**Kick-off: desktop dual-axis solar tracker kit**

Schools and hobby clubs want a kit that shows how a solar panel follows the light. We will sell a small open-desk tracker that turns one panel about two axes toward the brightest light. Pupils build it, program it and watch it work.

**Volume and cost**
- 1,000 kits a year.
- Parts and making: no more than €35 a kit.

**What it must do**
- Turn through 180° from east to west, and face a sun from the horizon up to 65°.
- Settle within 5° of the light, under a desk lamp and in full sun.
- Carry 30 g more than its own panel, as teachers add things.
- Stand unfixed on a desk without tipping, anywhere in its working range.
- If the power is cut, the head must not drop its hard parts onto the electronics.

**Size and mass**
- Standing area up to 140 x 80 mm; the head may overhang it.
- Height up to 165 mm at any tilt, to suit school cupboards.
- Up to 350 g, for postage.

**What it must fit**
- Our stock panel: 110 x 60 x 2.5 mm, 29 g, 6 V, 1 W, with two solder pads on its back, 90 mm apart on the long centre line.
- The controller in our course books: 43.2 x 17.8 mm, two rows of 15 pins, 15.24 mm apart, 5 V.
- A 12 V, 24 W adapter with a 5.5 x 2.1 mm plug.

**Use**
- Classrooms, and outdoors in dry weather.
- Pupils have hand tools and do no soldering.

We are a small kit maker with a general workshop for metal, wood and plastics. Local and online suppliers cover moulding, casting, sheet work, printing, cutting, electronics and hardware.

# The design

### What the head weighs on its drives

I expect the tilting head, with panel, sensors and brackets, to weigh about 115 g. Its centre of mass lies about 37 mm above the tilt axis and 8 mm ahead of it.

The worst tilt torque comes with the panel nearly flat:

- Head: 0.115 × 9.81 × 0.037 = 0.042 N m.
- Extra 30 g at the panel's centre: 0.030 × 9.81 × 0.026 = 0.008 N m.
- Together: 0.05 N m.

A metal-geared micro servo stalls at 0.18 N m. I allow a third of that, 0.06 N m, as a steady load. Pan lifts nothing, so the same servo serves both axes.

### Two axes and a controller under 165 mm

| Choice | Option | Result |
|---|---|---|
| Controller's place | Under the pedestal | Its pins reach 36 mm above the desk, so the pedestal rises at least 28 mm and the height becomes at least 177 mm: too tall |
| | **Beside the pedestal** | 149 mm high on a 120 mm base |
| Tilt axis | Through the centre of mass | No holding torque, but with the head at the same height the cheeks grow 37 mm |
| | **Near the panel's lower edge** | Short cheeks; 0.05 N m is within the 0.06 N m I allow |
| Drive | Geared steppers | Each needs an end switch and a homing run |
| | **Micro servos** | Gearbox, position sensor and driver in one cheap unit |
| Tilt support | Servo output alone | A 5 N push on the panel's far end, about 70 mm away, puts 0.35 N m across its bearing |
| | **Servo and an idler pivot** | Load shared between both cheeks |

The tilt axis is 57.5 mm above the desk. The upright shade's top corner is 91 mm from it, which gives the 149 mm.

Along the base come the pedestal plate (47 mm), a 4.7 mm gap and the expansion board (53.3 mm). With margins that makes 120 mm. The width is 70 mm. At 75° back the head's centre of mass is 28 mm from the pan axis, so it stays inside the 35 mm half-width when the head is turned sideways.

### One servo hangs, the other rides

The pan servo's ears lie on the upper pedestal plate, and its body hangs 18.5 mm below them. With stock 12 mm posts it reaches 2.5 mm below the base's top. A 3.5 mm pocket leaves 1 mm under it.

A U-shaped bracket, 38 mm over its cheeks, is screwed to the pan horn. There is no turntable bearing. The servo's output takes the overhang: 0.115 × 9.81 × 0.028 + 0.030 × 9.81 × 0.016 = 0.036 N m.

The tilt servo lies between the cheeks and moves with the head. Its horn is held still by a side plate on the low cheek. Opposite, a brass bush on the tilt plate turns in the tall cheek. It carries about 0.8 N of the 1.4 N head and payload.

At stall the tilt plate's 13 mm neck sees 180 / (13 × 2² / 6) = 21 N/mm², far below the yield of 5052-H32, about 190 N/mm².

### When the plug is pulled

Servos have no brake, so a tilted head can fall back. The side plate therefore has a tail that meets the panel carrier's wing at 84°. That is 9° past the 75° software limit. A horn can seat half a spline tooth off, 360 / 21 / 2 = 8.6°, and the rest must not foul normal travel. At rest the lowest sensor plug is still about 6 mm above the controller's pins.

### Four cells in the corners of a cross

Two crossed shades separate four photoresistors, each 0.5 mm from both shades. The upright shade reaches 17 mm ahead of the cells and the level one 12 mm. Shadows therefore reach a cell at atan(0.5/17) = 1.7° off in pan and atan(0.5/12) = 2.4° in tilt, inside the 5° asked.

Each cell works against a 330 ohm resistor, which isn't in the model yet. I estimate that this keeps lit and shaded readings apart in full sun; it needs testing.

### Making 1,000 sets of plates

Eight pieces are 2 mm aluminium. If a stamping die cost only €1,500, eight would add €12 to each kit in the first year, about a third of the cost limit. Laser cutting and a press brake need no such tools. In return, every bend has a 2 mm inside radius, and bent tabs need room beside them.

| Piece | Material | Process |
|---|---|---|
| Base | Acrylic, 8 mm | Milled and tapped |
| Lower and upper plates, side plate, both shades | Aluminium 5052-H32 | Laser cut; drilled or tapped where needed |
| Pan bracket, tilt plate, carrier | Aluminium 5052-H32 | Laser cut, bent, then drilled or tapped |
| Pivot bush | Brass C360 | Turned |
| Foam pads | Double-sided foam tape | Die cut |
| Expansion and sensor boards | FR4 | Etched and soldered by a board supplier |

An aluminium base of the same shape would add about 95 g and bring the kit to 370 g. Acrylic keeps it near 275 g.

Servos, horns, posts, spacers, screws, plugs, headers and fuses are stock items.

### Power and loose wires

The adapter feeds a 5 V, 2 A converter for the servos, which take 2 × 0.8 = 1.6 A at stall. Each servo has its own resettable fuse. The controller's own regulator feeds the sensors, so servo current stays off that rail.

Half a turn of pan needs no slip ring. Twelve ribbon wires run from the sensors to the board with slack: 145 to 165 mm long, where 130 mm is needed. The tilt servo's lead drops through a slot in the bracket's floor. Everything plugs on: the boards come soldered, and we solder the panel's leads before packing.

### Building it and taking it apart

1. Lower plate and posts go on the base, then the upper plate with the pan servo, then the boards.
2. The pan bracket goes on with its horn. Its centre screw is fitted now, because the tilt servo later covers it.
3. Tilt plate and servo go between the cheeks, then the bush, then the side plate.
4. Shades and sensors are joined to the carrier on the bench, and the carrier is bolted to the tilt plate.
5. The panel is taped on and the plugs are fitted.

The two carrier screws behind the panel run into tapped holes, so no nut is shut in there. Replacing the pan servo means removing the head first. Replacing the panel means cutting its tape.

### Check against the brief

| Target | Verdict |
|---|---|
| 180° pan; sun up to 65° | Tilt met: 5° forward to 75° back. Pan to be tested: it needs the servo's full 180°. A horn seated up to 8.6° off only shifts that: 81.4° one way and 98.6° the other are still 180°, and the unfixed base is turned to suit |
| Within 5° of the light | To be tested; shadows start at 1.7° and 2.4° |
| Desk lamp to full sun | To be tested |
| 30 g extra | Not shown yet: 0.05 N m with the load at the panel's centre, but 0.042 + 0.030 × 9.81 × 0.056 = 0.058 N m at its top edge, against a steady 0.06 N m that I only assume; servo heating and the pan servo's output bearing to be tested |
| No tipping | Met by estimate: 28 mm against 35 mm |
| Power cut | Met for hard parts: 6 mm clear; the soft ribbon may touch the pins |
| 140 x 80 mm | Met: 120 x 70 mm |
| 165 mm high | Met: 149 mm |
| 350 g | Met by estimate: 275 g |
| Panel, controller, adapter | Met: tape notched for pads 90 mm apart; two 15-way sockets 15.24 mm apart; 5.5 x 2.1 mm jack, drawing 0.85 A of 2 A |
| Hand tools, no soldering | Met: screws, nuts, plugs and adhesives need only hand tools, and all soldering is done before packing |
| Classrooms, and outdoors when dry | Missed until a stalled servo is surely cut off. Outdoors to be tested: the boards are open to dust, and wind on the panel has still to be worked out |
| 1,000 a year | Met: no piece needs a costly tool |
| €35 | Not costed: parts and making have to be priced before release; served by stock servos, laser-cut sheet and a plain acrylic base |

Weak spots that stay open:

- The pan servo's own bearing carries the head. If it wears in the test, the bracket needs a turntable bearing.
- The free ribbon passes an estimated 3 mm above the controller's pins at full tilt, so both axes must be swept before use, and the ribbon needs a clip that holds it clear.
- There is no proper rest for a fall forward: the head's lower edge then strikes the pan bracket, still above the controller's pins. The program parks the head upright before the plug is pulled, but can't do so when the tilt servo's fuse trips. The side plate needs a forward stop too.

The most serious one: a stalled servo takes 5 × 0.8 = 4 W and can grow hot enough to burn a pupil. With no fuse of its own, only pulling the plug would cut it off. The expansion board therefore has a resettable fuse for each servo, which holds 0.3 A and trips at 0.6 A. The steady load takes about 0.8 / 3 = 0.27 A and a stall up to 0.8 A. A tripped fuse is hot too, so both sit under the controller, away from fingers. The servos must stay on ports A4 and A5, as the other ports have no such fuse.

That doesn't yet make the cut-off sure, and I count it as missed. A warm motor and the fuse's own resistance lower the stall current: with 5 / 0.6 − 5 / 0.8 = 2.1 ohm more, the fuse may not trip. The expansion board therefore needs a timed current cut-off for each servo, which it doesn't have yet. Before release its rating has to be tested against normal moves, also in full sun, and against a stall with the motor already warm. The model doesn't have a proven rating.

design.py (build123d, millimetres) builds the pieces and their assembly, and ends with product, the parts list, where each made piece names the folder of its shop programs. Its other words: bodies: what moves as one, the first standing still; joins: how the copies of a body hold; joints: a tree, each at 0 in the pose drawn; cables: drawn only; order: each copy with the way it comes from, and how far; show: about six seconds of the product at work; yearly: how many are made in a year; spec: the ratings, loads, sizes and flows of such a product; drives: what moves each axis; tools: tool points with their payload. Part 1 of 2:

FILE: design.py
"""Desktop dual-axis solar tracker: acrylic base, aluminium pan-tilt mount, two micro servos, four light sensors, Nano controller."""

import math

from build123d import *


UP = (Align.CENTER, Align.CENTER, Align.MIN)
DOWN = (Align.CENTER, Align.CENTER, Align.MAX)
SIDES = (1, -1)

# Sheet and fasteners
T = 2  # all aluminium plates
BEND_R = 2  # inside radius, the least that 5052 bears
BEND_OUT = BEND_R + T
M2, M3 = 2, 3
PITCH = {M2: 0.4, M3: 0.5}
CLEAR = {M2: 2.4, M3: 3.4}
NUT_AF = {M2: 4, M3: 5.5}
NUT_H = {M2: 1.6, M3: 2.4}
WASHER_D, WASHER_T, SPRING_D, SPRING_T = 7, 0.5, 6.2, 0.8  # captive flat and spring washer of an M3 sems screw
SEMS_T = WASHER_T + SPRING_T
CAP_D, CAP_H, CAP_KEY = 5.5, 3, 2.5  # ISO 4762 M3
KNURLS, KNURL_W = 24, 0.2
MINI_D, MINI_H = 3.4, 1.2  # miniature M2 pan head
WIRE, SERVO_WIRE, PANEL_WIRE = 1.2, 1.1, 1

# Base
BASE_L, BASE_W, BASE_T, BASE_R = 120, 70, 8, 4
BASE_HOLE, BASE_INSET, BASE_EDGE = 4, 4.5, 0.3
POCKET_D, POCKET_DEEP = 6.5, 3.5  # room for the screw heads under the rear posts
RELIEF_MARGIN, RELIEF_R = 1, 2.5  # room for the pan servo's bottom
CHANNEL_X, CHANNEL_L, CHANNEL_W = -3.2, 13.5, 53  # across the pedestal, for the screw heads under the front posts

# Micro servo MG90S, 22.8 x 12.2 x 28.5 without its spline: ears' underside on z = 0, output on z, long end toward -x
SERVO_L, SERVO_W, SERVO_UP, SERVO_DOWN = 22.8, 12.2, 4.5, 18.5
SERVO_AXIS = 6.1  # from the nearer end
SERVO_MID = SERVO_AXIS - SERVO_L / 2
EARS_L, EAR_T, EAR_PITCH, EAR_HOLE, EAR_SLIT = 32.3, 2.5, 27.8, 2.2, 1.1
EAR_HOLES = [SERVO_MID + s * EAR_PITCH / 2 for s in SIDES]
REAR_EAR, FRONT_EAR = EAR_HOLES
BOSS_D, BOSS_TOP, GEAR_COVER_D, GEAR_COVER_X = 11.8, 10, 5.4, -6
SPLINE_D, SPLINE_ROOT, SPLINE_TEETH, SPLINE_TOP, SPLINE_TAP = 4.8, 4.4, 21, 13, 4.8
LEAD_Z, SEAMS_Z = -13, (-3, -14)
SERVO_PLAY = 0.25  # each side, in a window
LEAD_NOTCH_W, LEAD_NOTCH_DEEP = 4.4, 1.5  # in line with the lead's root, and open to the rear ear's bolt hole
HORN_TOP, HORN_T, HUB_D, HUB_LOW, HUB_TOP, HORN_SEAT = 14.5, 2, 6.9, 10.3, 15.5, 14
HORN_LONG, HORN_SHORT, HORN_TIP, HORN_HOLE = 16, 9.5, 3.8, 2.1
HORN_INNER, HORN_OUTER = 7.5, 13  # radii of the screw holes
HUB_HOLE = 7.1

# Pedestal, measured from the pan axis; outlines are (x, y, corner radius) of one half
PAN_X = -29
POST_L, POST_AF = 12, 4.7
FOOT_TOP = BASE_T + T
DECK_Z = FOOT_TOP + POST_L
DECK_TOP = DECK_Z + T
POSTS = [(x, s * y) for x, y in ((-6.2, 15.3), (15.7, 4.1)) for s in SIDES]
FOOT_SCREWS = [(x, s * y) for x, y in ((-14.3, 20.5), (18.8, 18.3)) for s in SIDES]
FOOT_OUTLINE = [(-21.5, 8.3, 1), (-24, 10, 1), (-24, 19, 0.8), (-20, 20.3, 3), (-18.5, 24.5, 0.8), (7.5, 24.5, 1), (9.5, 22, 1), (23, 22, 2), (23, 11, 1), (20.5, 9, 1)]
FOOT_WINDOW_X, FOOT_WINDOW_L, FOOT_WINDOW_W = -3.7, 28.5, 17.4
DECK_OUTLINE = [(-27.5, 12.5, 1.5), (-25.5, 15, 1.5), (-13, 17.3, 2), (-10.5, 19.5, 1.5), (1, 19.5, 1.5), (8, 13, 1.5), (8.5, 9.5, 1.5), (20.5, 9.5, 2)]
SPARE_HOLES = [(-16, s * 12.2) for s in SIDES]

# Pan bracket: x, y from the pan axis, z from the desk
FLOOR_Z = DECK_TOP + HORN_TOP
FLOOR_TOP = FLOOR_Z + T
CHEEK_Z = FLOOR_Z + BEND_OUT
YOKE_HALF = 19  # over the cheeks
YOKE_FRONT, YOKE_REAR = -11.5, 9.5
TAB_L, TAB_HALF = 5, 5.5  # covers the horn's long arm
BEND_SLOT = (-3.5, 5)  # eases each bend
LEAD_SLOT_X, LEAD_SLOT_Y, LEAD_SLOT_L, LEAD_SLOT_W = -6.3, 7.8, 8.4, 3.6  # passes a servo's plug
TILT_X, TILT_Z = -5.5, 57.5
CHEEK_R = TILT_X - YOKE_FRONT
CHEEK_KNEE_Z, CHEEK_HOLE_Z, CHEEK_HOLE = 46, 49, 4
LOW_CHEEK_TOP = 52.5
SIDE_BOLTS, SIDE_HOLE = [(x, 48) for x in (-7, 5)], 3.1  # tapped in the cheek; close holes put the horn in line with the idler pivot
SIDE_LOW, SIDE_STEP, SIDE_NOSE, SIDE_REAR = 44, 48.5, -13.5, 11
REST_REACH, REST_DEEP = 26, 5  # the side plate's tail, on which the carrier's wing comes to rest
PIVOT_D, PIVOT_PLAY, PIVOT_FLANGE_D, PIVOT_FLANGE_T, PIVOT_END_PLAY = 5, 0.06, 8, 0.8, 0.7  # idler pivot

# Head: measured from the tilt axis, on the panel's centre line; the panel faces -x
HEAD_Y = 2
PLATE_BACK = -6.5
PLATE_FRONT = PLATE_BACK - T
CARRIER_FRONT = PLATE_FRONT - T
EAR_Y = HORN_TOP - YOKE_HALF - HEAD_Y  # underside of the tilt servo's ears
FINGER_W, FINGER_TIP, FINGER_FOOT = 5.6, 3.5, 6  # the servo's seat
FINGER_Z = [-SERVO_MID + s * (SERVO_L / 2 + SERVO_PLAY + FINGER_W / 2) for s in (-1, 1)]
ARM_GAP, ARM_R, ARM_BEND = 0.5, 4.5, (24, 33)  # the bend lies above the servo and its fingers
ARM_Y = YOKE_HALF - T - HEAD_Y - ARM_GAP
PLATE_WAIST, PLATE_WAIST_Z, PLATE_SHOULDER_Z, PLATE_BAR_Z = 19, 35, 44, 52
EAR_BOLT_Y, EAR_BOLT_Z, EAR_HALF, EAR_TOP = 30.5, 56.5, 34, 59.5
CARRIER_BOLTS = [(s * EAR_BOLT_Y, EAR_BOLT_Z) for s in SIDES]
CARRIER_TAPS = [(s * 14, 40) for s in SIDES]  # no nut is shut in behind the panel
PANEL_L, PANEL_H, PANEL_T, PANEL_Z = 110, 60, 2.5, 26
CELLS, CELL_PITCH, CELL_GAP, CELL_H, BUS_W, CELL_T = 12, 8.6, 0.4, 53, 3.4, 0.3
PANEL_PAD_PITCH = 90  # plus to minus
PANEL_PADS = [(s * PANEL_PAD_PITCH / 2, 0) for s in SIDES]
PAD_W, PAD_H, PAD_T, PAD_R, PAD_Y, PAD_Z = 30, 30, 3.2, 1, 38.5, 37
PAD_NOTCH_W, PAD_NOTCH_DEEP = 7, 8  # round the panel's solder joint
CLIP_Z, CLIP_SIZE, CLIP_BASE, CLIP_WALL, CLIP_L = 40, 10, 1.2, 0.8, 6  # holds the panel's leads
PANEL_BACK = CARRIER_FRONT - PAD_T
LIP_HALF, LIP_Z, LIP_FRONT = 15, -6.5, -16.5
WING_HALF, WING_Z, WING_TOP = 54, 21, 55
NECK_HALF, NECK_Z, NECK_FLARE = 19.5, 64.5, 25
SHELF_TOP, SHELF_REAR = 70.5, 2
WINDOW_IN, WINDOW_OUT, WINDOW_Z = 7.5, 15, 60.5
NOTCH_HALF = 3.2  # round the upright screw's head
SHADE_FRONT, SHADE_REAR, SHADE_HALF, SHADE_CORNER, SHADE_HOLE = -30, 14, 20, 3.5, 4
SHADE_TOP = SHELF_TOP + T
FIN_FRONT, FIN_REAR, FIN_LOW, FIN_TOP, FIN_CORNER, FIN_REAR_CORNER = -35, 2.5, 57.5, 85.5, 3, 4.5
SLOT_PLAY, SLOT_PAST = 0.3, 0.8
FIN_BOLT_X, FIN_BOLT_Z = -7.5, 63  # the upright and the level screw
FIN_NUT_Z, FIN_NUT_X = 76, -16

# Light sensor modules: origin between the two holes, parts on top
PCB_T, SENSOR_T = 1.6, 1.2
GRID, PIN, PIN_HOLE, BAR_H, PIN_UP, PIN_TAIL = 2.54, 0.64, 1, 2.5, 6, 3  # 2.54 mm pin headers
PIN_SEAT, CONTACT, CONTACT_LIP = 0.6, 1.4, 1  # bars and contacts grip the pins
SENSOR_L, SENSOR_W, SENSOR_NOSE, SENSOR_HOLE_Y, SENSOR_HOLE = 18.5, 15, 4.5, 5, 2.2
SENSOR_X, SENSOR_Y, SENSOR_SPACER = -1.5, 11, 3
SENSOR_SPARES = [(-3, y) for y in (-SENSOR_HOLE_Y, 0, SENSOR_HOLE_Y)]  # empty holes along the nose
SENSOR_BOLTS = [(SENSOR_X, s * SENSOR_Y + k * SENSOR_HOLE_Y) for s in SIDES for k in SIDES]
UPPER_SENSOR_Z = SHADE_TOP + SENSOR_SPACER
LOWER_SENSOR_Z = SHELF_TOP - T - SENSOR_SPACER
SENSOR_HEADER_X, SENSOR_PIN_Z, SENSOR_PIN_L = 10.5, 3.4, 7.5
LDR_PAD_X, LDR_PAD_Y, LDR_LEGS, LDR_LEG_D, LDR_HOLE = 6.5, 3, 3, 0.5, 0.8
LDR_D, LDR_FLATS, LDR_T = 5.2, 4.6, 2
LDR_FACE, LDR_KNEE, LDR_GAP = -18, -10, 0.5  # each cell is bent into its corner: the fin's shadow reaches it 1.7 degrees off the axis, the level shade's 2.4
LDR_Y, LDR_RISE = T / 2 + LDR_GAP + LDR_D / 2, LDR_GAP + LDR_FLATS / 2
UPPER_LDR, LOWER_LDR = SHADE_TOP + LDR_RISE - UPPER_SENSOR_Z, LOWER_SENSOR_Z - SHELF_TOP + LDR_RISE  # heights over their modules
PLUG_L, PLUG_GAP, PLUG_LATCH_Z = 12, 1.4, 8

# Expansion board: x from its edge next to the pedestal, y from the base's centre line
SHIELD_X, SHIELD_SPACER = -1.3, 5
SHIELD_Z = BASE_T + SHIELD_SPACER
SHIELD_OUTLINE = [(0, 28), (0, -27.4), (2.5, -27.4), (5, -30), (37.8, -30), (40.4, -27.4), (51.8, -27.4), (53.3, -25.9), (53.3, 28)]
SHIELD_HOLES, SHIELD_HOLE = [(2.5, 24.7), (50.8, 23.5), (7.6, -27.3), (35.6, -27.3)], 3.2  # Arduino Uno pattern
DIGITAL_HEADERS = [(42.6, -21 + k * 5 * GRID) for k in range(4)]
ANALOG_HEADERS = [(8.9, 0.3), (8.9, -10.2)]
I2C_HEADER, POWER_HEADER = (8.9, -20.4), (18.6, -21.7)
SERIAL_HEADERS = [(24.6, -23), (29.6, -23)]
SPARE_ROWS = [((2.5, 1.9), 8), ((2.5, -18.4), 6), ((50.8, 5.9), 8), ((50.8, -15.9), 8)]  # empty Uno header rows: middle, holes
NANO_AT, NANO_L, NANO_W, NANO_PINS, NANO_ROWS = (25.3, 6.3), 43.2, 17.8, 15, 6 * GRID
SOCKET_H, SOCKET_DEEP = 8.5, 6.5
ISP_Y = 2.6 - NANO_L / 2
JACK_AT = (10.7, 15.3)  # 5.5 x 2.1 barrel jack: its centre pin's terminal
JACK_W, JACK_H, JACK_L, JACK_FRONT, JACK_BLOCK, JACK_AXIS, JACK_MOUTH, JACK_DEEP = 9, 11, 14.5, 13.7, 3.5, 6.5, 6.4, 9.5
JACK_TABS, JACK_SLOT = [(0, 0, 0), (0, 6, 0), (-4.7, 3, 90)], (3, 1)
FUSES = [(NANO_AT[0], y) for y in (-3, -9)]  # one for each servo; hot when tripped, so under the Nano
FUSE_L, FUSE_W, FUSE_T, FUSE_END = 4.5, 3.2, 0.8, 0.5

PAN_ANGLE, TILT_ANGLE = 22, 8.5
PAN_TRAVEL = 180
TILT_LOW, TILT_HIGH = -5, 75  # software limits; the lower plugs stay 16 above the controller's pins
TILT_REST = 84  # catches the unpowered head short of the controller, and lies more than half a spline tooth past the limit


def outline(corners):
    """A face through corners (x, y, radius)."""
    with BuildSketch() as face:
        Polygon(*[c[:2] for c in corners], align=None)
        for x, y, radius in corners:
            if radius:
                fillet(face.vertices().sort_by_distance((x, y, 0))[0], radius)
    return face.sketch


def about_x(half):
    return half + [(x, -y, r) for x, y, r in reversed(half)]


def about_y(half):
    return half + [(-x, y, r) for x, y, r in reversed(half)]


def bend(centre, first, second, spans):
    """A quarter bend about centre, between two outward directions, over each span (from, to) along first x second."""
    plane = Plane(origin=centre, x_dir=first, z_dir=Vector(first).cross(Vector(second)))
    with BuildPart() as corner:
        for start, end in spans:
            with BuildSketch(plane.offset(start)):
                Circle(BEND_OUT)
                Circle(BEND_R, mode=Mode.SUBTRACT)
                Rectangle(BEND_OUT, BEND_OUT, align=Align.MIN, mode=Mode.INTERSECT)
            extrude(amount=end - start)
    return corner.part


def pin_grid(across, along, at=(0, 0)):
    """Header pins, row by row from +y, each row from -x."""
    return [(at[0] + (i - (across - 1) / 2) * GRID, at[1] - (k - (along - 1) / 2) * GRID) for k in range(along) for i in range(across)]


# ---- Base and pedestal

BASE_TAPS = [(PAN_X + x, y) for x, y in FOOT_SCREWS] + [(SHIELD_X + x, y) for x, y in SHIELD_HOLES]
BASE_POCKETS = [(PAN_X + x, y) for x, y in POSTS[2:]]
RELIEFS = [(PAN_X + SERVO_MID, SERVO_L + 2 * RELIEF_MARGIN, SERVO_W + 2 * RELIEF_MARGIN), (PAN_X + CHANNEL_X, CHANNEL_L, CHANNEL_W)]  # middle, length, width
BASE_HOLES = [(a * (BASE_L / 2 - BASE_INSET), b * (BASE_W / 2 - BASE_INSET)) for a, b in ((-1, -1), (1, -1), (1, 1), (-1, 1))]


def make_base():
    with BuildPart() as base:
        with BuildSketch():
            RectangleRounded(BASE_L, BASE_W, BASE_R)
        extrude(amount=BASE_T)
        chamfer(base.edges().group_by(Axis.Z)[-1], BASE_EDGE)
        with Locations((0, 0, BASE_T)):
            with Locations(*BASE_HOLES):
                Hole(BASE_HOLE / 2)
            with Locations(*BASE_TAPS):
                Hole(M3 / 2)
            with Locations(*BASE_POCKETS):
                Hole(POCKET_D / 2, POCKET_DEEP)
        with BuildSketch(Plane.XY.offset(BASE_T)):
            for x, length, width in RELIEFS:
                with Locations((x, 0)):
                    RectangleRounded(length, width, RELIEF_R)
        extrude(amount=-POCKET_DEEP, mode=Mode.SUBTRACT)
    return base.part


def make_lower_plate():
    with BuildPart() as plate:
        with BuildSketch():
            add(outline(about_x(FOOT_OUTLINE)))
            with Locations((FOOT_WINDOW_X, 0)):
                RectangleRounded(FOOT_WINDOW_L, FOOT_WINDOW_W, 1.5, mode=Mode.SUBTRACT)
            with Locations(*POSTS, *FOOT_SCREWS):
                Circle(CLEAR[M3] / 2, mode=Mode.SUBTRACT)
        extrude(amount=T)
    return plate.part


def make_upper_plate():
    with BuildPart() as plate:
        with BuildSketch():
            add(outline(about_x(DECK_OUTLINE)))
            with Locations((SERVO_MID, 0)):  # window for a 22.8 x 12.2 micro servo
                RectangleRounded(SERVO_L + 2 * SERVO_PLAY, SERVO_W + 2 * SERVO_PLAY, 0.5, mode=Mode.SUBTRACT)
            with Locations((SERVO_AXIS + SERVO_PLAY, 0)):
                RectangleRounded(2 * LEAD_NOTCH_DEEP, LEAD_NOTCH_W, 0.5, mode=Mode.SUBTRACT)
            with Locations(*POSTS, *SPARE_HOLES):
                Circle(CLEAR[M3] / 2, mode=Mode.SUBTRACT)
            with Locations((REAR_EAR, 0)):
                Circle(CLEAR[M2] / 2, mode=Mode.SUBTRACT)
            with Locations((FRONT_EAR, 0)):
                Circle(M2 / 2, mode=Mode.SUBTRACT)
        extrude(amount=T)
    return plate.part


# ---- Pan link

HORN_HOLES = [(HORN_INNER, 0), (-HORN_INNER, 0), (0, -HORN_INNER), (0, HORN_INNER)]
HORN_SCREWS = HORN_HOLES[:3]  # none on the left, where the tilt servo's lead trails over the gear cover


def make_pan_bracket():
    flat = YOKE_HALF - BEND_OUT
    floor = [(YOKE_FRONT - TAB_L, TAB_HALF, 1), (YOKE_FRONT, TAB_HALF, 1), (YOKE_FRONT, flat, 0), (YOKE_REAR, flat, 0), (YOKE_REAR, TAB_HALF, 1), (YOKE_REAR + TAB_L, TAB_HALF, 1)]
    webs = [(YOKE_FRONT, BEND_SLOT[0]), (BEND_SLOT[1], YOKE_REAR)]
    top = TILT_Z + CHEEK_R
    with BuildPart() as bracket:
        with BuildSketch(Plane.XY.offset(FLOOR_Z)):
            add(outline(about_x(floor)))
            Circle(HUB_HOLE / 2, mode=Mode.SUBTRACT)
            with Locations(*HORN_HOLES):
                Circle(CLEAR[M2] / 2, mode=Mode.SUBTRACT)
            with Locations(*[(LEAD_SLOT_X, s * LEAD_SLOT_Y) for s in SIDES]):
                RectangleRounded(LEAD_SLOT_W, LEAD_SLOT_L, 0.8, mode=Mode.SUBTRACT)
        extrude(amount=T)
        add(bend((0, flat, CHEEK_Z), (0, 0, -1), (0, 1, 0), webs))
        add(bend((0, -flat, CHEEK_Z), (0, -1, 0), (0, 0, -1), webs))
        with BuildSketch(Plane.XZ.offset(-YOKE_HALF)):  # tall cheek, with the idler pivot
            add(outline([(YOKE_FRONT, CHEEK_Z, 0), (YOKE_REAR, CHEEK_Z, 0), (YOKE_REAR, CHEEK_KNEE_Z, 4), (TILT_X + CHEEK_R, top, 4), (YOKE_FRONT, top, CHEEK_R)]))
            with Locations((TILT_X, TILT_Z)):
                Circle(PIVOT_D / 2, mode=Mode.SUBTRACT)
            with Locations((TILT_X, CHEEK_HOLE_Z)):
                Circle(CHEEK_HOLE / 2, mode=Mode.SUBTRACT)
        extrude(amount=T)
        with BuildSketch(Plane.XZ.offset(YOKE_HALF)):  # low cheek, for the side plate
            add(outline([(YOKE_FRONT, CHEEK_Z, 0), (YOKE_REAR, CHEEK_Z, 0), (YOKE_REAR, LOW_CHEEK_TOP, 1), (YOKE_FRONT, LOW_CHEEK_TOP, 1)]))
            with Locations(*SIDE_BOLTS):
                Circle(M3 / 2, mode=Mode.SUBTRACT)
        extrude(amount=-T)
    return bracket.part


def at_rest(x, z):
    """Where a point of the head lies over the pan link when the head is tilted back to its rest."""
    point = Vector(x, 0, z).rotate(Axis.Y, TILT_REST)
    return TILT_X + point.X, TILT_Z + point.Z


def make_side_plate():
    tail = at_rest(PLATE_FRONT, REST_REACH)
    nose_top = tail[1] - (tail[0] - SIDE_NOSE) / math.tan(math.radians(TILT_REST))
    with BuildPart() as plate:
        with BuildSketch():
            add(outline([(YOKE_FRONT, SIDE_LOW, 1), (SIDE_REAR, SIDE_LOW, 1), (SIDE_REAR, TILT_Z - CHEEK_R, 4), (*at_rest(PLATE_FRONT + REST_DEEP, REST_REACH), 2), (*tail, 1.5),
                         (SIDE_NOSE, nose_top, 6), (SIDE_NOSE, SIDE_STEP, 0.8), (YOKE_FRONT, SIDE_STEP, 0.8)]))
            with Locations((TILT_X, TILT_Z)):
                Circle(HUB_HOLE / 2, mode=Mode.SUBTRACT)
                with Locations((HORN_INNER, 0), (HORN_OUTER, 0)):
                    Circle(CLEAR[M2] / 2, mode=Mode.SUBTRACT)
            with Locations(*SIDE_BOLTS):
                Circle(SIDE_HOLE / 2, mode=Mode.SUBTRACT)
        extrude(amount=T)
    return plate.part


PIVOT_SLEEVE = ARM_GAP + T + PIVOT_END_PLAY
PIVOT_BORE, PIVOT_EDGE = 2.1, 0.3


def make_pivot_bush():
    with BuildPart() as bush:
        Cylinder((PIVOT_D - PIVOT_PLAY) / 2, PIVOT_SLEEVE, align=UP)
        with Locations((0, 0, PIVOT_SLEEVE)):
            Cylinder(PIVOT_FLANGE_D / 2, PIVOT_FLANGE_T, align=UP)
        chamfer(bush.edges().filter_by(GeomType.CIRCLE).group_by(Axis.Z)[0], PIVOT_EDGE)
        Hole(PIVOT_BORE / 2)
    return bush.part


# ---- Tilt link


def make_tilt_plate():
    root, arm_root, flat = EAR_Y + BEND_OUT, ARM_Y - BEND_OUT, PLATE_BACK + BEND_R
    fingers = [(z - FINGER_W / 2, z + FINGER_W / 2) for z in FINGER_Z]
    upper = [(PLATE_WAIST, PLATE_WAIST_Z, 2), (PLATE_WAIST, PLATE_SHOULDER_Z, 4), (EAR_HALF, PLATE_BAR_Z, 2), (EAR_HALF, EAR_TOP, 2)]
    stem = [(root, ARM_BEND[0], 1), (root, fingers[0][0], 0), (root + FINGER_FOOT, fingers[0][0], 2), (arm_root, 0, 4), (arm_root, PLATE_WAIST_Z, 1.5)]
    with BuildPart() as plate:
        with BuildSketch(Plane.YZ.offset(PLATE_FRONT)):
            add(outline(about_y(upper) + stem))
            with Locations(*CARRIER_BOLTS, *CARRIER_TAPS):
                Circle(CLEAR[M3] / 2, mode=Mode.SUBTRACT)
        extrude(amount=T)
        add(bend((flat, root, 0), (-1, 0, 0), (0, -1, 0), fingers))
        with BuildSketch(Plane.XZ.offset(-EAR_Y)):  # two fingers take the ears of a micro servo
            for low, high in fingers:
                add(outline([(flat, low, 0), (FINGER_TIP, low, 1), (FINGER_TIP, high, 1), (flat, high, 0)]))
            with Locations(*[(0, -x) for x in EAR_HOLES]):
                Circle(M2 / 2, mode=Mode.SUBTRACT)
        extrude(amount=-T)
        add(bend((flat, arm_root, 0), (0, 1, 0), (-1, 0, 0), [ARM_BEND]))
        with BuildSketch(Plane.XZ.offset(-ARM_Y)):  # arm for the idler pivot
            add(outline([(flat, -ARM_R, 3), (ARM_R, -ARM_R, 3), (ARM_R, ARM_BEND[1], 2), (flat, ARM_BEND[1], 0)]))
            Circle(M2 / 2, mode=Mode.SUBTRACT)
        extrude(amount=T)
    return plate.part


def make_carrier():
    low, high = LIP_Z + BEND_OUT, SHELF_TOP - BEND_OUT
    lip_root, shelf_root = CARRIER_FRONT - BEND_R, PLATE_FRONT + BEND_R
    ear_foot = EAR_HALF + EAR_TOP - WING_TOP
    face = [(LIP_HALF, low, 0), (LIP_HALF, WING_Z, 3), (WING_HALF, WING_Z, 2), (WING_HALF, WING_TOP, 2), (ear_foot, WING_TOP, 2), (EAR_HALF, EAR_TOP, 2), (NECK_FLARE, EAR_TOP, 3), (NECK_HALF, NECK_Z, 2),
            (NECK_HALF, high, 0), (WINDOW_OUT, high, 0), (WINDOW_OUT, WINDOW_Z, 1.5), (WINDOW_IN, WINDOW_Z, 1.5), (WINDOW_IN, high, 0)]
    posts = [sorted((s * a, s * b)) for a, b in ((NOTCH_HALF, WINDOW_IN), (WINDOW_OUT, NECK_HALF)) for s in SIDES]
    with BuildPart() as carrier:
        with BuildSketch(Plane.YZ.offset(CARRIER_FRONT)):
            add(outline(about_y(face)))
            with Locations(*CARRIER_BOLTS, (0, FIN_BOLT_Z)):
                Circle(CLEAR[M3] / 2, mode=Mode.SUBTRACT)
            with Locations(*CARRIER_TAPS):
                Circle(M3 / 2, mode=Mode.SUBTRACT)
        extrude(amount=T)
        add(bend((lip_root, 0, low), (1, 0, 0), (0, 0, -1), [(-LIP_HALF, LIP_HALF)]))
        with BuildSketch(Plane.XY.offset(LIP_Z)):  # lip under the panel
            add(outline(about_x([(LIP_FRONT, LIP_HALF, 1), (lip_root, LIP_HALF, 0)])))
        extrude(amount=T)
        add(bend((shelf_root, 0, high), (-1, 0, 0), (0, 0, 1), posts))
        with BuildSketch(Plane.XY.offset(SHELF_TOP)):  # shelf for the sensor head
            add(outline(about_x([(FIN_BOLT_X + NOTCH_HALF, NOTCH_HALF, 0.5), (shelf_root, NOTCH_HALF, 0), (shelf_root, NECK_HALF, 0), (SHELF_REAR, NECK_HALF, 2)])))
            with Locations(*SENSOR_BOLTS):  # tapped for the lower modules
                Circle(M2 / 2, mode=Mode.SUBTRACT)
        extrude(amount=-T)
    return carrier.part


def make_shade_plate():
    half = [(SHADE_FRONT, SHADE_HALF - SHADE_CORNER, 1), (SHADE_FRONT + SHADE_CORNER, SHADE_HALF, 1), (SHADE_REAR, SHADE_HALF, 2)]
    with BuildPart() as shade:
        with BuildSketch():
            add(outline(about_x(half)))
            with Locations(*SENSOR_BOLTS):  # tapped for the upper modules
                Circle(M2 / 2, mode=Mode.SUBTRACT)
            with Locations(*[(SENSOR_X, s * SENSOR_Y) for s in SIDES]):
                Circle(SHADE_HOLE / 2, mode=Mode.SUBTRACT)
            with Locations((FIN_BOLT_X, 0)):
                Circle(CLEAR[M3] / 2, mode=Mode.SUBTRACT)
        extrude(amount=T)
    return shade.part


def t_slot(to_nut):
    """Slot for an M3 screw that enters along +x, and across it the slot for its nut."""
    with BuildSketch() as slot:
        Rectangle(to_nut + NUT_H[M3] + SLOT_PAST, M3 + SLOT_PLAY, align=(Align.MIN, Align.CENTER))
        with Locations((to_nut, 0)):
            Rectangle(NUT_H[M3] + SLOT_PLAY, NUT_AF[M3] + SLOT_PLAY, align=(Align.MIN, Align.CENTER))
    return slot.sketch


def make_shade_fin():
    jaw, slot_end = SHELF_TOP - SLOT_PLAY, SHADE_FRONT - SLOT_PAST
    corners = [(CARRIER_FRONT, FIN_LOW, 0.8), (CARRIER_FRONT, jaw, 0.8), (slot_end, jaw, 0.5), (slot_end, SHADE_TOP, 0.5), (FIN_REAR, SHADE_TOP, 0.8),
               (FIN_REAR, FIN_TOP - FIN_REAR_CORNER, 1.5), (FIN_REAR - FIN_REAR_CORNER, FIN_TOP, 1.5), (FIN_FRONT + FIN_CORNER, FIN_TOP, 1.5), (FIN_FRONT, FIN_TOP - FIN_CORNER, 1.5),
               (FIN_FRONT, FIN_LOW + FIN_CORNER, 1.5), (FIN_FRONT + FIN_CORNER, FIN_LOW, 1.5)]
    with BuildPart() as fin:
        with BuildSketch():
            add(outline(corners))
            with Locations(Location((FIN_BOLT_X, SHADE_TOP), 90)):
                add(t_slot(FIN_NUT_Z - SHADE_TOP), mode=Mode.SUBTRACT)
            with Locations(Location((CARRIER_FRONT, FIN_BOLT_Z), 180)):
                add(t_slot(CARRIER_FRONT - FIN_NUT_X), mode=Mode.SUBTRACT)
        extrude(amount=T)
    return fin.part


PAD_NOTCH = [PANEL_PAD_PITCH / 2 - PAD_Y + s * PAD_NOTCH_W / 2 for s in SIDES]
PAD_OUTLINE = [(x, y, PAD_R) for x, y in (
    (-PAD_H / 2, -PAD_W / 2), (PAD_H / 2, -PAD_W / 2), (PAD_H / 2, PAD_W / 2), (-PAD_H / 2, PAD_W / 2),
    (-PAD_H / 2, PAD_NOTCH[0]), (PAD_NOTCH_DEEP - PAD_H / 2, PAD_NOTCH[0]), (PAD_NOTCH_DEEP - PAD_H / 2, PAD_NOTCH[1]), (-PAD_H / 2, PAD_NOTCH[1]))]


def make_foam_pad():
    with BuildPart() as pad:
        with BuildSketch():
            add(outline(PAD_OUTLINE))
        extrude(amount=PAD_T)
    return pad.part


# ---- Circuit boards

SHIELD_HEADERS = [(3, 4, at) for at in DIGITAL_HEADERS + ANALOG_HEADERS] + [(3, 2, I2C_HEADER), (2, 3, POWER_HEADER)] + [(1, 4, at) for at in SERIAL_HEADERS]
SOCKETS = [(NANO_AT[0] + s * NANO_ROWS / 2, NANO_AT[1]) for s in SIDES]
LDR_PADS = [(LDR_PAD_X, LDR_PAD_Y + s * LDR_LEGS / 2) for s in SIDES]


def make_expansion_board():
    strips = SHIELD_HEADERS + [(1, NANO_PINS, at) for at in SOCKETS] + [(1, holes, at) for at, holes in SPARE_ROWS]
    with BuildPart() as board:
        with BuildSketch():
            Polygon(*SHIELD_OUTLINE, align=None)
            with Locations(*SHIELD_HOLES):
                Circle(SHIELD_HOLE / 2, mode=Mode.SUBTRACT)
            with Locations(*[pin for strip in strips for pin in pin_grid(*strip)]):
                Circle(PIN_HOLE / 2, mode=Mode.SUBTRACT)
            with Locations(*[Location((JACK_AT[0] + x, JACK_AT[1] + y), turn) for x, y, turn in JACK_TABS]):
                SlotOverall(*JACK_SLOT, mode=Mode.SUBTRACT)
        extrude(amount=PCB_T)
    return board.part


def make_sensor_board():
    with BuildPart() as board:
        with BuildSketch():
            with Locations((SENSOR_L / 2 - SENSOR_NOSE, 0)):
                Rectangle(SENSOR_L, SENSOR_W)
            with Locations(*[(0, s * SENSOR_HOLE_Y) for s in SIDES]):
                Circle(SENSOR_HOLE / 2, mode=Mode.SUBTRACT)
            with Locations(*pin_grid(1, 3, (SENSOR_HEADER_X, 0))):
                Circle(PIN_HOLE / 2, mode=Mode.SUBTRACT)
            with Locations(*LDR_PADS, *SENSOR_SPARES):
                Circle(LDR_HOLE / 2, mode=Mode.SUBTRACT)
        extrude(amount=SENSOR_T)
    return board.part


# ---- Bought: servo and horns


def spline():
    with BuildSketch() as teeth:
        Polygon(*[Vector((SPLINE_ROOT if k % 2 else SPLINE_D) / 2, 0).rotate(Axis.Z, 180 * k / SPLINE_TEETH) for k in range(2 * SPLINE_TEETH)], align=None)
    return teeth.sketch


def make_servo_case():
    """Holds a three-pole motor, four metal spur stages of 320:1, the output's bearing, a 5 k potentiometer and the driver board."""
    with BuildPart() as case:
        with BuildSketch(Plane.XY.offset(-SERVO_DOWN)):
            with Locations((SERVO_MID, 0)):
                RectangleRounded(SERVO_L, SERVO_W, 0.8)
        extrude(amount=SERVO_DOWN + SERVO_UP)
        fillet(case.edges().group_by(Axis.Z)[-1], 0.5)
        with BuildSketch(*[Plane.XY.offset(z) for z in SEAMS_Z]):  # seams of cap, body and cover
            with Locations((SERVO_MID, 0)):
                Rectangle(SERVO_L + 1, SERVO_W + 1)
                RectangleRounded(SERVO_L - 0.4, SERVO_W - 0.4, 0.6, mode=Mode.SUBTRACT)
        extrude(amount=0.2, mode=Mode.SUBTRACT)
        with BuildSketch():
            with Locations((SERVO_MID, 0)):
                RectangleRounded(EARS_L, SERVO_W, 0.5)
                with GridLocations(EAR_PITCH, 0, 2, 1):
                    Circle(EAR_HOLE / 2, mode=Mode.SUBTRACT)
                with GridLocations(EARS_L, 0, 2, 1):
                    Rectangle(EARS_L - EAR_PITCH, EAR_SLIT, mode=Mode.SUBTRACT)
        extrude(amount=EAR_T)
        with BuildSketch(Plane.XY.offset(SERVO_UP - 0.5)):
            Circle(BOSS_D / 2)
            with Locations((GEAR_COVER_X, 0)):
                Circle(GEAR_COVER_D / 2)
        extrude(amount=BOSS_TOP - SERVO_UP + 0.5)
        with Locations((0, 0, BOSS_TOP)):
            Hole(SPLINE_D / 2 + 0.03, SERVO_UP)
        with Locations((SERVO_MID, 0, -SERVO_DOWN)):  # wells of the four case screws
            with GridLocations(SERVO_L - 3.6, SERVO_W - 3.6, 2, 2):
                Hole(1.2, 0.6)
    return case.part


def make_servo_output():
    with BuildPart() as output:
        with Locations((0, 0, HUB_LOW)):
            Cylinder(SPLINE_D / 2, HUB_LOW - BOSS_TOP + SERVO_UP, align=DOWN)
        with BuildSketch(Plane.XY.offset(HUB_LOW)):
            add(spline())
        extrude(amount=SPLINE_TOP - HUB_LOW)
        with Locations((0, 0, SPLINE_TOP)):
            Hole(M2 / 2, SPLINE_TAP)
    return output.part


def horn(arms, holes):
    """arms: (angle, reach)."""
    with BuildPart() as part:
        with Locations((0, 0, HUB_LOW)):
            Cylinder(HUB_D / 2, HUB_TOP - HUB_LOW, align=UP)
        chamfer(part.edges().filter_by(GeomType.CIRCLE).group_by(Axis.Z)[-1], 0.3)
        with BuildSketch(Plane.XY.offset(HORN_TOP)):
            for angle, reach in arms:
                with Locations(Location((0, 0), angle)):
                    add(outline(about_x([(0, HORN_TIP * 0.7, 0), (reach, HORN_TIP / 2, HORN_TIP * 0.45)])))
            with Locations(*holes):
                Circle(HORN_HOLE / 2, mode=Mode.SUBTRACT)
        extrude(amount=-HORN_T)
        with BuildSketch(Plane.XY.offset(HUB_LOW)):
            add(spline())
        extrude(amount=SPLINE_TOP - HUB_LOW, mode=Mode.SUBTRACT)
        with Locations((0, 0, HUB_TOP)):
            CounterBoreHole(EAR_HOLE / 2, MINI_D / 2 + 0.5, HUB_TOP - HORN_SEAT)
    return part.part


def make_cross_horn():
    return horn([(0, HORN_LONG), (90, HORN_SHORT), (180, HORN_LONG), (270, HORN_SHORT)], HORN_HOLES + [(s * HORN_OUTER, 0) for s in SIDES])


def make_arm_horn():
    return horn([(0, HORN_LONG)], [(HORN_INNER, 0), (HORN_OUTER, 0)])


# ---- Bought: solar panel, back on z = 0

CELL_HALF = (CELL_H - BUS_W) / 2


def make_panel():
    with BuildPart() as panel:
        with BuildSketch():
            RectangleRounded(PANEL_L, PANEL_H, 1.2)
        extrude(amount=PANEL_T)
        fillet(panel.edges().group_by(Axis.Z)[-1], 1.1)  # the epoxy's rounded rim
        add(make_panel_cells(), mode=Mode.SUBTRACT)
    return panel.part


def make_panel_cells():
    with BuildPart() as cells:
        with BuildSketch(Plane.XY.offset(PANEL_T)):
            with GridLocations(CELL_PITCH, CELL_HALF + BUS_W, CELLS, 2):
                Rectangle(CELL_PITCH - CELL_GAP, CELL_HALF)
        extrude(amount=-CELL_T)
    return cells.part


def make_panel_pads():
    with BuildPart() as pads:
        with Locations(*PANEL_PADS):
            Cylinder(2.5, 0.2, align=DOWN)
    return pads.part


# ---- Bought: parts on the boards, each standing on z = 0


def header_bar(across, along):
    with BuildPart() as bar:
        with BuildSketch():
            Rectangle(across * GRID, along * GRID)
            notches = [(x, y + GRID / 2) for x, y in pin_grid(across + 1, along + 1, (0, -GRID / 2)) if abs(x) > (across - 1) * GRID / 2 or abs(y + GRID / 2) > (along - 1) * GRID / 2]
            with Locations(*notches):
                Rectangle(0.6, 0.6, rotation=45, mode=Mode.SUBTRACT)
            with Locations(*pin_grid(across, along)):
                Rectangle(PIN_SEAT, PIN_SEAT, mode=Mode.SUBTRACT)
        extrude(amount=BAR_H)
    return bar.part


def header_pins(across, along):
    with BuildPart() as pins:
        with BuildSketch(Plane.XY.offset(-PIN_TAIL)):
            with Locations(*pin_grid(across, along)):
                Rectangle(PIN, PIN)
        extrude(amount=PIN_TAIL + BAR_H + PIN_UP)
    return pins.part


def make_port_header():
    return header_bar(3, 4)


def make_port_pins():
    return header_pins(3, 4)


def make_bus_header():
    return header_bar(2, 3)


def make_bus_pins():
    return header_pins(2, 3)


def make_serial_header():
    return header_bar(1, 4)


def make_serial_pins():
    return header_pins(1, 4)


def make_sensor_header():
    return header_bar(1, 3)


def make_sensor_pins():
    a, tail = PIN / 2, -PIN_TAIL
    shape = outline([(-a, tail, 0), (a, tail, 0), (a, SENSOR_PIN_Z - a, 0.5), (SENSOR_PIN_L, SENSOR_PIN_Z - a, 0), (SENSOR_PIN_L, SENSOR_PIN_Z + a, 0), (-a, SENSOR_PIN_Z + a, 0.5 + PIN)])
    with BuildPart() as pins:
        with BuildSketch(*[Plane.XZ.offset(y) for _, y in pin_grid(1, 3)]):
            add(shape)
        extrude(amount=a, both=True)
    return pins.part


def make_plug():
    """Three-way crimp housing; the pins enter at z = 0."""
    with BuildPart() as plug:
        with BuildSketch():
            Rectangle(3 * GRID, GRID - 0.04)
            with GridLocations(GRID, GRID, 2, 2):
                Rectangle(0.4, 0.4, rotation=45, mode=Mode.SUBTRACT)
            with Locations(*pin_grid(3, 1)):
                Rectangle(PIN_HOLE, PIN_HOLE, mode=Mode.SUBTRACT)
        extrude(amount=PLUG_L)
        with Locations(*pin_grid(3, 1)):
            with Locations((0, 0, CONTACT_LIP)):
                Box(CONTACT, CONTACT, PLUG_L, align=UP, mode=Mode.SUBTRACT)
            with Locations((0, GRID / 2, PLUG_LATCH_Z)):  # windows beside the latches
                Box(PIN_HOLE, GRID - PIN_HOLE, 3.5, align=DOWN, mode=Mode.SUBTRACT)
            with Locations((0, CONTACT / 2, PLUG_LATCH_Z)):  # each latch drops behind its contact's box
                Box(CONTACT, CONTACT - PIN_HOLE, CONTACT_LIP, align=UP)
    return plug.part


def make_plug_contacts():
    with BuildPart() as contacts:
        with Locations(*pin_grid(3, 1)):
            with Locations((0, 0, CONTACT_LIP)):
                Box(CONTACT, CONTACT, PLUG_LATCH_Z - CONTACT_LIP, align=UP)
                Box(CONTACT, PIN_HOLE, PLUG_L - 2 * CONTACT_LIP, align=UP)  # crimp barrel
            Box(PIN_SEAT, PIN_SEAT, SOCKET_DEEP, align=UP, mode=Mode.SUBTRACT)
    return contacts.part


def make_socket():
    with BuildPart() as socket:
        Box(BAR_H, NANO_PINS * GRID, SOCKET_H, align=UP)
        with Locations(*pin_grid(1, NANO_PINS)):
            Box(CONTACT, CONTACT - (PIN - PIN_SEAT), SOCKET_H - CONTACT_LIP, align=UP, mode=Mode.SUBTRACT)
            Box(PIN_HOLE, PIN_HOLE, SOCKET_H, align=UP, mode=Mode.SUBTRACT)
    return socket.part


def make_socket_contacts():
    with BuildPart() as contacts:
        with Locations(*pin_grid(1, NANO_PINS)):
            Box(CONTACT, CONTACT, SOCKET_H - CONTACT_LIP, align=UP)
            Box(PIN, PIN, PIN_TAIL, align=DOWN)
            with Locations((0, 0, SOCKET_H)):
                Box(PIN_SEAT, PIN_SEAT, SOCKET_DEEP, align=DOWN, mode=Mode.SUBTRACT)
    return contacts.part


def make_jack():
    with BuildPart() as jack:
        with BuildSketch(Plane.XZ.offset(-JACK_FRONT)):
            with Locations((0, JACK_H / 2)):
                RectangleRounded(JACK_W, JACK_H, 0.3)
        extrude(amount=JACK_BLOCK)
        with BuildSketch(Plane.XZ.offset(-JACK_FRONT)):
            Rectangle(JACK_W - 0.2, JACK_AXIS, align=(Align.CENTER, Align.MIN))
            with Locations((0, JACK_AXIS)):
                Circle(0.9 * (JACK_H - JACK_AXIS))
        extrude(amount=JACK_L)
        with Locations(Plane.XZ.offset(-JACK_FRONT) * Pos(0, JACK_AXIS)):
            Hole(JACK_MOUTH / 2, JACK_DEEP)
        add(make_jack_metal(), mode=Mode.SUBTRACT)
    return jack.part


def make_jack_metal():
    with BuildPart() as metal:
        with Locations(Plane.XZ * Pos(0, JACK_AXIS)):
            Cylinder(1, JACK_FRONT - 1, align=DOWN)
        fillet(metal.edges().group_by(Axis.Y)[-1], 0.7)
        with Locations(*[Location((x, y), turn) for x, y, turn in JACK_TABS]):
            Box(2.4, 0.6, 3.5, align=DOWN)
    return metal.part


def make_servo_fuse():
    with BuildPart() as fuse:
        Box(FUSE_L, FUSE_W, FUSE_T, align=UP)
        with GridLocations(FUSE_L, 0, 2, 1):  # half-round plated ends
            Cylinder(FUSE_END, FUSE_T, align=UP, mode=Mode.SUBTRACT)
    return fuse.part


NANO_GRID = [pin for s in SIDES for pin in pin_grid(1, NANO_PINS, (s * NANO_ROWS / 2, 0))]
ISP_GRID = pin_grid(3, 2, (0, ISP_Y))
NANO_BUTTON_Y, NANO_CHIP_Y = -4.5, 5


def make_nano():
    with BuildPart() as board:
        with BuildSketch():
            Rectangle(NANO_W, NANO_L)
            with GridLocations(NANO_ROWS, (NANO_PINS + 1) * GRID, 2, 2):
                Circle(0.8, mode=Mode.SUBTRACT)
            with Locations(*NANO_GRID):
                Rectangle(PIN, PIN, mode=Mode.SUBTRACT)
        extrude(amount=PCB_T)
    return board.part


def make_nano_parts():
    with BuildPart() as parts:
        with GridLocations(NANO_ROWS, 0, 2, 1):
            Box(BAR_H, NANO_PINS * GRID, BAR_H, align=DOWN)
        with Locations((0, 0, PCB_T)):
            with Locations((0, ISP_Y)):
                Box(3 * GRID, 2 * GRID, BAR_H, align=UP)
            with Locations((0, NANO_CHIP_Y)):  # ATmega328P
                Box(7, 7, 1.1, rotation=(0, 0, 45), align=UP)
            with Locations((0, NANO_L / 2 - 4, 1.6)):  # tongue of the USB socket
                Box(5, 8, 1.2, align=UP)
        with Locations((0, NANO_L / 2 - 10, 0), (0, 10 - NANO_L / 2, 0)):  # USB bridge and regulator underneath
            Box(4, 7, 1.5, align=DOWN)
        with Locations(*NANO_GRID, *ISP_GRID):
            Box(PIN, PIN, 4 * BAR_H, mode=Mode.SUBTRACT)
    return parts.part


def make_nano_metal():
    mouth = [(3.3, 0, 0), (3.3, 1, 0.3), (3.85, 1.8, 0.3), (3.85, 4, 0.5)]
    with BuildPart() as metal:
        with BuildSketch(Plane.XZ.offset(-NANO_L / 2 - 1) * Pos(0, PCB_T)):  # mini-B USB socket
            add(outline(about_y(mouth)))
        extrude(amount=9.5)
        with BuildSketch(Plane.XZ.offset(-NANO_L / 2 - 1) * Pos(0, PCB_T)):
            add(outline(about_y([(x - 0.4, min(max(z, 0.4), 3.6), 0) for x, z, _ in mouth])))
        extrude(amount=9, mode=Mode.SUBTRACT)
        with Locations(*NANO_GRID):
            with Locations((0, 0, PCB_T)):
                Box(PIN, PIN, PCB_T + BAR_H + PIN_UP, align=DOWN)
                Cone(0.85, 0.3, 1.4, align=UP)  # solder
        with Locations((0, 0, PCB_T)):
            with Locations(*ISP_GRID):
                Box(PIN, PIN, BAR_H + PIN_UP, align=UP)
            with Locations((0, NANO_BUTTON_Y)):  # reset button
                Box(6, 3.6, 1.7, align=UP)
                Box(3, 1.5, 2.5, align=UP)
            with Locations((0, NANO_BUTTON_Y - 6)):  # four lamps
                with GridLocations(2.3, 0, 4, 1):
                    Box(1.2, 2, 0.8, align=UP)
    return metal.part


def photoresistor(side, z):
    """A 5 mm cell whose legs are bent over the module, between its screws, and then to y = side and z; z = 0 is the module's underside."""
    x, level = LDR_FACE + LDR_T - SENSOR_X, SENSOR_T + 1.6
    path = [(LDR_PAD_X, LDR_PAD_Y, -0.8), (LDR_PAD_X, LDR_PAD_Y, level), (LDR_PAD_X - 4, 0, level), (LDR_KNEE - SENSOR_X, 0, level), (x + 1, side, z), (x - 0.5, side, z)]
    with BuildPart() as cell:
        with BuildSketch(Plane.YZ.offset(x) * Pos(side, z)):
            Circle(LDR_D / 2)
            Rectangle(LDR_D, LDR_FLATS, mode=Mode.INTERSECT)
        extrude(amount=-LDR_T)
        with BuildSketch(Plane.YZ.offset(x - LDR_T) * Pos(side, z)):  # the meander between the electrodes
            with GridLocations(0, 0.8, 1, 5):
                Rectangle(2.4, 0.3)
            with Locations(*[(1.05 * (-1) ** k, 0.8 * k - 1.2) for k in range(4)]):
                Rectangle(0.3, 0.8)
        extrude(amount=0.15, mode=Mode.SUBTRACT)
        for s in SIDES:
            with BuildLine() as leg:
                FilletPolyline(*[(px, py + s * LDR_LEGS / 2, pz) for px, py, pz in path], radius=0.8)
            with BuildSketch(Plane(leg.line @ 0, z_dir=leg.line % 0)):
                Circle(LDR_LEG_D / 2)
            sweep(path=leg.line)
    return cell.part


def make_upper_left_cell():
    return photoresistor(LDR_Y - SENSOR_Y, UPPER_LDR)


def make_upper_right_cell():
    return photoresistor(SENSOR_Y - LDR_Y, UPPER_LDR)


def make_lower_left_cell():
    return photoresistor(SENSOR_Y - LDR_Y, LOWER_LDR)


def make_lower_right_cell():
    return photoresistor(LDR_Y - SENSOR_Y, LOWER_LDR)


# ---- Bought: fasteners


def cap_screw(length):
    with BuildPart() as screw:
        Cylinder(CAP_D / 2, CAP_H, align=UP)
        fillet(screw.edges().group_by(Axis.Z)[-1], 0.4)
        Cylinder(M3 / 2, length, align=DOWN)
        chamfer(screw.edges().group_by(Axis.Z)[0], 0.35)
        with BuildSketch(Plane.XY.offset(CAP_H)):
            RegularPolygon(CAP_KEY / 2, 6, major_radius=False)
        extrude(amount=-1.6, mode=Mode.SUBTRACT)
        with BuildSketch(Plane.XY.offset(0.3)):  # straight knurl
            with PolarLocations(CAP_D / 2, KNURLS, 180 / KNURLS):
                Rectangle(KNURL_W, KNURL_W, rotation=45)
        extrude(amount=CAP_H - 0.8, mode=Mode.SUBTRACT)
    return screw.part


def sems_screw(length):
    """A cap screw with its two washers captive; the flat one bears on z = 0."""
    plain = cap_screw(length)
    with BuildPart() as screw:
        Cylinder(WASHER_D / 2, WASHER_T, align=UP)
        with Locations((0, 0, WASHER_T)):
            Cylinder(SPRING_D / 2, SPRING_T, align=UP)
        with Locations((0, 0, SEMS_T)):
            add(plain)
    return screw.part


def mini_screw(length):
    with BuildPart() as screw:
        Cylinder(MINI_D / 2, MINI_H, align=UP)
        fillet(screw.edges().group_by(Axis.Z)[-1], 0.4)
        Cylinder(M2 / 2, length, align=DOWN)
        chamfer(screw.edges().group_by(Axis.Z)[0], 0.25)
        with Locations((0, 0, MINI_H)):
            Box(2, 0.5, 0.8, align=DOWN, mode=Mode.SUBTRACT)
            Box(0.5, 2, 0.8, align=DOWN, mode=Mode.SUBTRACT)
    return screw.part


def hexagon(across, height, thread):
    with BuildPart() as part:
        Cylinder(across * 0.58, height, align=UP)
        chamfer(part.edges().filter_by(GeomType.CIRCLE), across * 0.06)
        with BuildSketch():
            RegularPolygon(across / 2, 6, major_radius=False)
            Circle(thread / 2, mode=Mode.SUBTRACT)
        extrude(amount=height, mode=Mode.INTERSECT)
    return part.part


def sleeve(outside, bore, length):
    with BuildPart() as part:
        Cylinder(outside / 2, length, align=UP)
        chamfer(part.edges().filter_by(GeomType.CIRCLE), 0.2)
        Hole(bore / 2)
    return part.part

def make_lead_clip():
    """Two leads run along x under a tongue that is open at one side."""
    inner, under = PANEL_WIRE + 0.1, CLIP_BASE + PANEL_WIRE
    outer, top, beak = inner + CLIP_WALL, under + CLIP_WALL, under - PANEL_WIRE / 2
    with BuildPart() as clip:
        with BuildSketch():
            RectangleRounded(CLIP_SIZE, CLIP_SIZE, 1)
        extrude(amount=CLIP_BASE)
        with BuildSketch(Plane.YZ):
            add(outline([(inner, CLIP_BASE, 0), (outer, CLIP_BASE, 0), (outer, top, 0.6), (-outer, top, 0.6), (-outer, under, 0), (-inner, beak, 0), (-inner, under, 0), (inner, under, 0)]))
        extrude(amount=CLIP_L / 2, both=True)
    return clip.part


# ---- Where things sit

PEDESTAL = Pos(PAN_X, 0, 0)
PAN = PEDESTAL * Rot(0, 0, PAN_ANGLE)
HEAD = PAN * Pos(TILT_X, HEAD_Y, TILT_Z) * Rot(0, TILT_ANGLE, 0)
FLIP = Rot(180, 0, 0)
TO_REAR, TO_FRONT, TO_LEFT, TO_RIGHT = Rot(0, 90, 0), Rot(0, -90, 0), Rot(-90, 0, 0), Rot(90, 0, 0)
PAN_SERVO = PEDESTAL * Pos(0, 0, DECK_TOP)
PAN_OUTPUT = PAN * Pos(0, 0, DECK_TOP)
TILT_SERVO = HEAD * Pos(0, EAR_Y, 0) * TO_RIGHT * Rot(0, 0, -90)
TILT_OUTPUT = PAN * Pos(TILT_X, HEAD_Y + EAR_Y, TILT_Z) * TO_RIGHT
HORN_BOLTS = [PAN_OUTPUT * Pos(x, y) for x, y in HORN_SCREWS] + [TILT_OUTPUT * Pos(x, 0) for x in (HORN_INNER, HORN_OUTER)]
PIVOT = HEAD * Pos(0, ARM_Y, 0) * TO_LEFT
PANEL = HEAD * Pos(PANEL_BACK, 0, PANEL_Z) * TO_FRONT * Rot(0, 0, -90)
SHIELD = Pos(SHIELD_X, 0, SHIELD_Z)
SHIELD_TOP = SHIELD * Pos(0, 0, PCB_T)
NANO = SHIELD_TOP * Pos(*NANO_AT, SOCKET_H + BAR_H)
PORTS = [SHIELD_TOP * Pos(at) for at in DIGITAL_HEADERS + ANALOG_HEADERS]
BUSES = [SHIELD_TOP * Location(I2C_HEADER, 90), SHIELD_TOP * Pos(POWER_HEADER)]
SERIALS = [SHIELD_TOP * Pos(at) for at in SERIAL_HEADERS]
SENSORS = [HEAD * Pos(SENSOR_X, s * SENSOR_Y, UPPER_SENSOR_Z) for s in SIDES] + [HEAD * Pos(SENSOR_X, s * SENSOR_Y, LOWER_SENSOR_Z) * FLIP for s in SIDES]
SENSOR_HEADERS = [place * Pos(SENSOR_HEADER_X, 0, SENSOR_T) for place in SENSORS]
SENSOR_PLUGS = [place * Pos(PLUG_GAP, 0, SENSOR_PIN_Z) * TO_REAR * Rot(0, 0, 90) for place in SENSOR_HEADERS]
BOARD_PLUGS = [SHIELD_TOP * Pos(*column, BAR_H) for at in ANALOG_HEADERS for column in pin_grid(1, 4, at)][:7]  # A0 to A6

if __name__ == "__main__":
    screw_6, screw_8, screw_10, screw_14 = (cap_screw(length) for length in (6, 8, 10, 14))
    sems_6, sems_8 = (sems_screw(length) for length in (6, 8))
    mini_5, mini_6, mini_8 = (mini_screw(length) for length in (5, 6, 8))
    nut_m3, nut_m2 = (hexagon(NUT_AF[m], NUT_H[m], m) for m in (M3, M2))
    post, board_spacer, sensor_spacer = hexagon(POST_AF, POST_L, M3), sleeve(5.5, 3.2, SHIELD_SPACER), sleeve(5, 2.2, SENSOR_SPACER)
    servo_case, servo_output, foam_pad = make_servo_case(), make_servo_output(), make_foam_pad()
    plug, plug_contacts, socket, socket_contacts = make_plug(), make_plug_contacts(), make_socket(), make_socket_contacts()
    sensor_board, sensor_header, sensor_pins = make_sensor_board(), make_sensor_header(), make_sensor_pins()
    port_header, port_pins, bus_header, bus_pins = make_port_header(), make_port_pins(), make_bus_header(), make_bus_pins()
    serial_header, serial_pins, servo_fuse = make_serial_header(), make_serial_pins(), make_servo_fuse()
    assembly = Compound(children=[
        Location() * make_base(),  # Base-1
        PEDESTAL * Pos(0, 0, BASE_T) * make_lower_plate(),  # Lower plate-1
        *[PEDESTAL * Pos(x, y, FOOT_TOP) * post for x, y in POSTS],  # Post
        *[PEDESTAL * Pos(x, y, BASE_T) * FLIP * screw_6 for x, y in POSTS],  # Post screw
        *[PEDESTAL * Pos(x, y, DECK_TOP) * screw_6 for x, y in POSTS],  # Post screw
        *[PEDESTAL * Pos(x, y, FOOT_TOP) * screw_8 for x, y in FOOT_SCREWS],  # Base screw
        PEDESTAL * Pos(0, 0, DECK_Z) * make_upper_plate(),  # Upper plate-1
        *[place * servo_case for place in (PAN_SERVO, TILT_SERVO)],  # Servo case
        *[place * servo_output for place in (PAN_OUTPUT, TILT_OUTPUT)],  # Servo output
        PAN_SERVO * Pos(FRONT_EAR, 0, EAR_T) * mini_5,  # Ear screw-1
        *[TILT_SERVO * Pos(x, 0, EAR_T) * mini_5 for x in EAR_HOLES],  # Ear screw
        PAN_SERVO * Pos(REAR_EAR, 0, EAR_T) * mini_8,  # Ear bolt-1
        *[place * Pos(0, 0, HORN_SEAT) * mini_5 for place in (PAN_OUTPUT, TILT_OUTPUT)],  # Centre screw
        PAN_OUTPUT * make_cross_horn(),  # Cross horn-1
        TILT_OUTPUT * make_arm_horn(),  # Arm horn-1
        *[place * Pos(0, 0, HORN_TOP + T) * mini_6 for place in HORN_BOLTS],  # Horn screw
        *[place * Pos(0, 0, HORN_TOP - HORN_T) * FLIP * nut_m2 for place in HORN_BOLTS],  # Nut M2
        PAN_SERVO * Pos(REAR_EAR, 0, -T) * FLIP * nut_m2,  # Nut M2-6
        PAN * make_pan_bracket(),  # Pan bracket-1
        PAN * Pos(0, -YOKE_HALF, 0) * TO_RIGHT * make_side_plate(),  # Side plate-1
        *[PAN * Pos(x, -YOKE_HALF - T, z) * TO_RIGHT * sems_6 for x, z in SIDE_BOLTS],  # Side screw
        HEAD * make_tilt_plate(),  # Tilt plate-1
        PIVOT * make_pivot_bush(),  # Pivot bush-1
        PIVOT * Pos(0, 0, PIVOT_SLEEVE + PIVOT_FLANGE_T) * mini_6,  # Pivot screw-1
        HEAD * make_carrier(),  # Carrier-1
        *[HEAD * Pos(PLATE_BACK, y, z) * TO_REAR * sems_6 for y, z in CARRIER_TAPS],  # Carrier screw
        *[HEAD * Pos(PLATE_BACK, y, z) * TO_REAR * sems_8 for y, z in CARRIER_BOLTS],  # Carrier bolt
        *[HEAD * Pos(CARRIER_FRONT, y, z) * TO_FRONT * Rot(0, 0, 30) * nut_m3 for y, z in CARRIER_BOLTS],  # Nut M3
        HEAD * Pos(CARRIER_FRONT, PAD_Y, PAD_Z) * TO_FRONT * foam_pad,  # Foam pad-1
        HEAD * Pos(PANEL_BACK, -PAD_Y, PAD_Z) * TO_FRONT * FLIP * foam_pad,  # Foam pad-2
        HEAD * Pos(PLATE_BACK, 0, CLIP_Z) * TO_REAR * make_lead_clip(),  # Lead clip-1
        PANEL * make_panel(),  # Panel-1
        PANEL * make_panel_cells(),  # Panel cells-1
        PANEL * make_panel_pads(),  # Panel pads-1
        HEAD * Pos(0, 0, SHELF_TOP) * make_shade_plate(),  # Shade plate-1
        HEAD * Pos(0, T / 2, 0) * TO_RIGHT * make_shade_fin(),  # Shade fin-1
        HEAD * Pos(FIN_BOLT_X, 0, SHELF_TOP) * FLIP * screw_8,  # Fin screw-1
        HEAD * Pos(FIN_BOLT_X, 0, FIN_NUT_Z) * Rot(0, 0, 30) * nut_m3,  # Nut M3-3
        HEAD * Pos(PLATE_FRONT, 0, FIN_BOLT_Z) * TO_REAR * screw_10,  # Long fin screw-1
        HEAD * Pos(FIN_NUT_X, 0, FIN_BOLT_Z) * TO_FRONT * Rot(0, 0, 30) * nut_m3,  # Nut M3-4
        *[HEAD * Pos(x, y, z) * sensor_spacer for z in (SHADE_TOP, LOWER_SENSOR_Z) for x, y in SENSOR_BOLTS],  # Sensor spacer
        *[place * sensor_board for place in SENSORS],  # Sensor board
        *[place * sensor_header for place in SENSOR_HEADERS],  # Sensor header
        *[place * sensor_pins for place in SENSOR_HEADERS],  # Sensor pins
        SENSORS[0] * make_upper_left_cell(),  # Upper left photoresistor-1
        SENSORS[1] * make_upper_right_cell(),  # Upper right photoresistor-1
        SENSORS[2] * make_lower_left_cell(),  # Lower left photoresistor-1
        SENSORS[3] * make_lower_right_cell(),  # Lower right photoresistor-1
        *[place * Pos(0, s * SENSOR_HOLE_Y, SENSOR_T) * mini_6 for place in SENSORS for s in SIDES],  # Sensor screw
        *[SHIELD * Pos(x, y, -SHIELD_SPACER) * board_spacer for x, y in SHIELD_HOLES],  # Board spacer
        SHIELD * make_expansion_board(),  # Expansion board-1
        *[SHIELD_TOP * Pos(at) * screw_14 for at in SHIELD_HOLES],  # Board screw
        *[place * port_header for place in PORTS],  # Port header
        *[place * port_pins for place in PORTS],  # Port pins
        *[place * bus_header for place in BUSES],  # Bus header
        *[place * bus_pins for place in BUSES],  # Bus pins
        *[place * serial_header for place in SERIALS],  # Serial header
        *[place * serial_pins for place in SERIALS],  # Serial pins
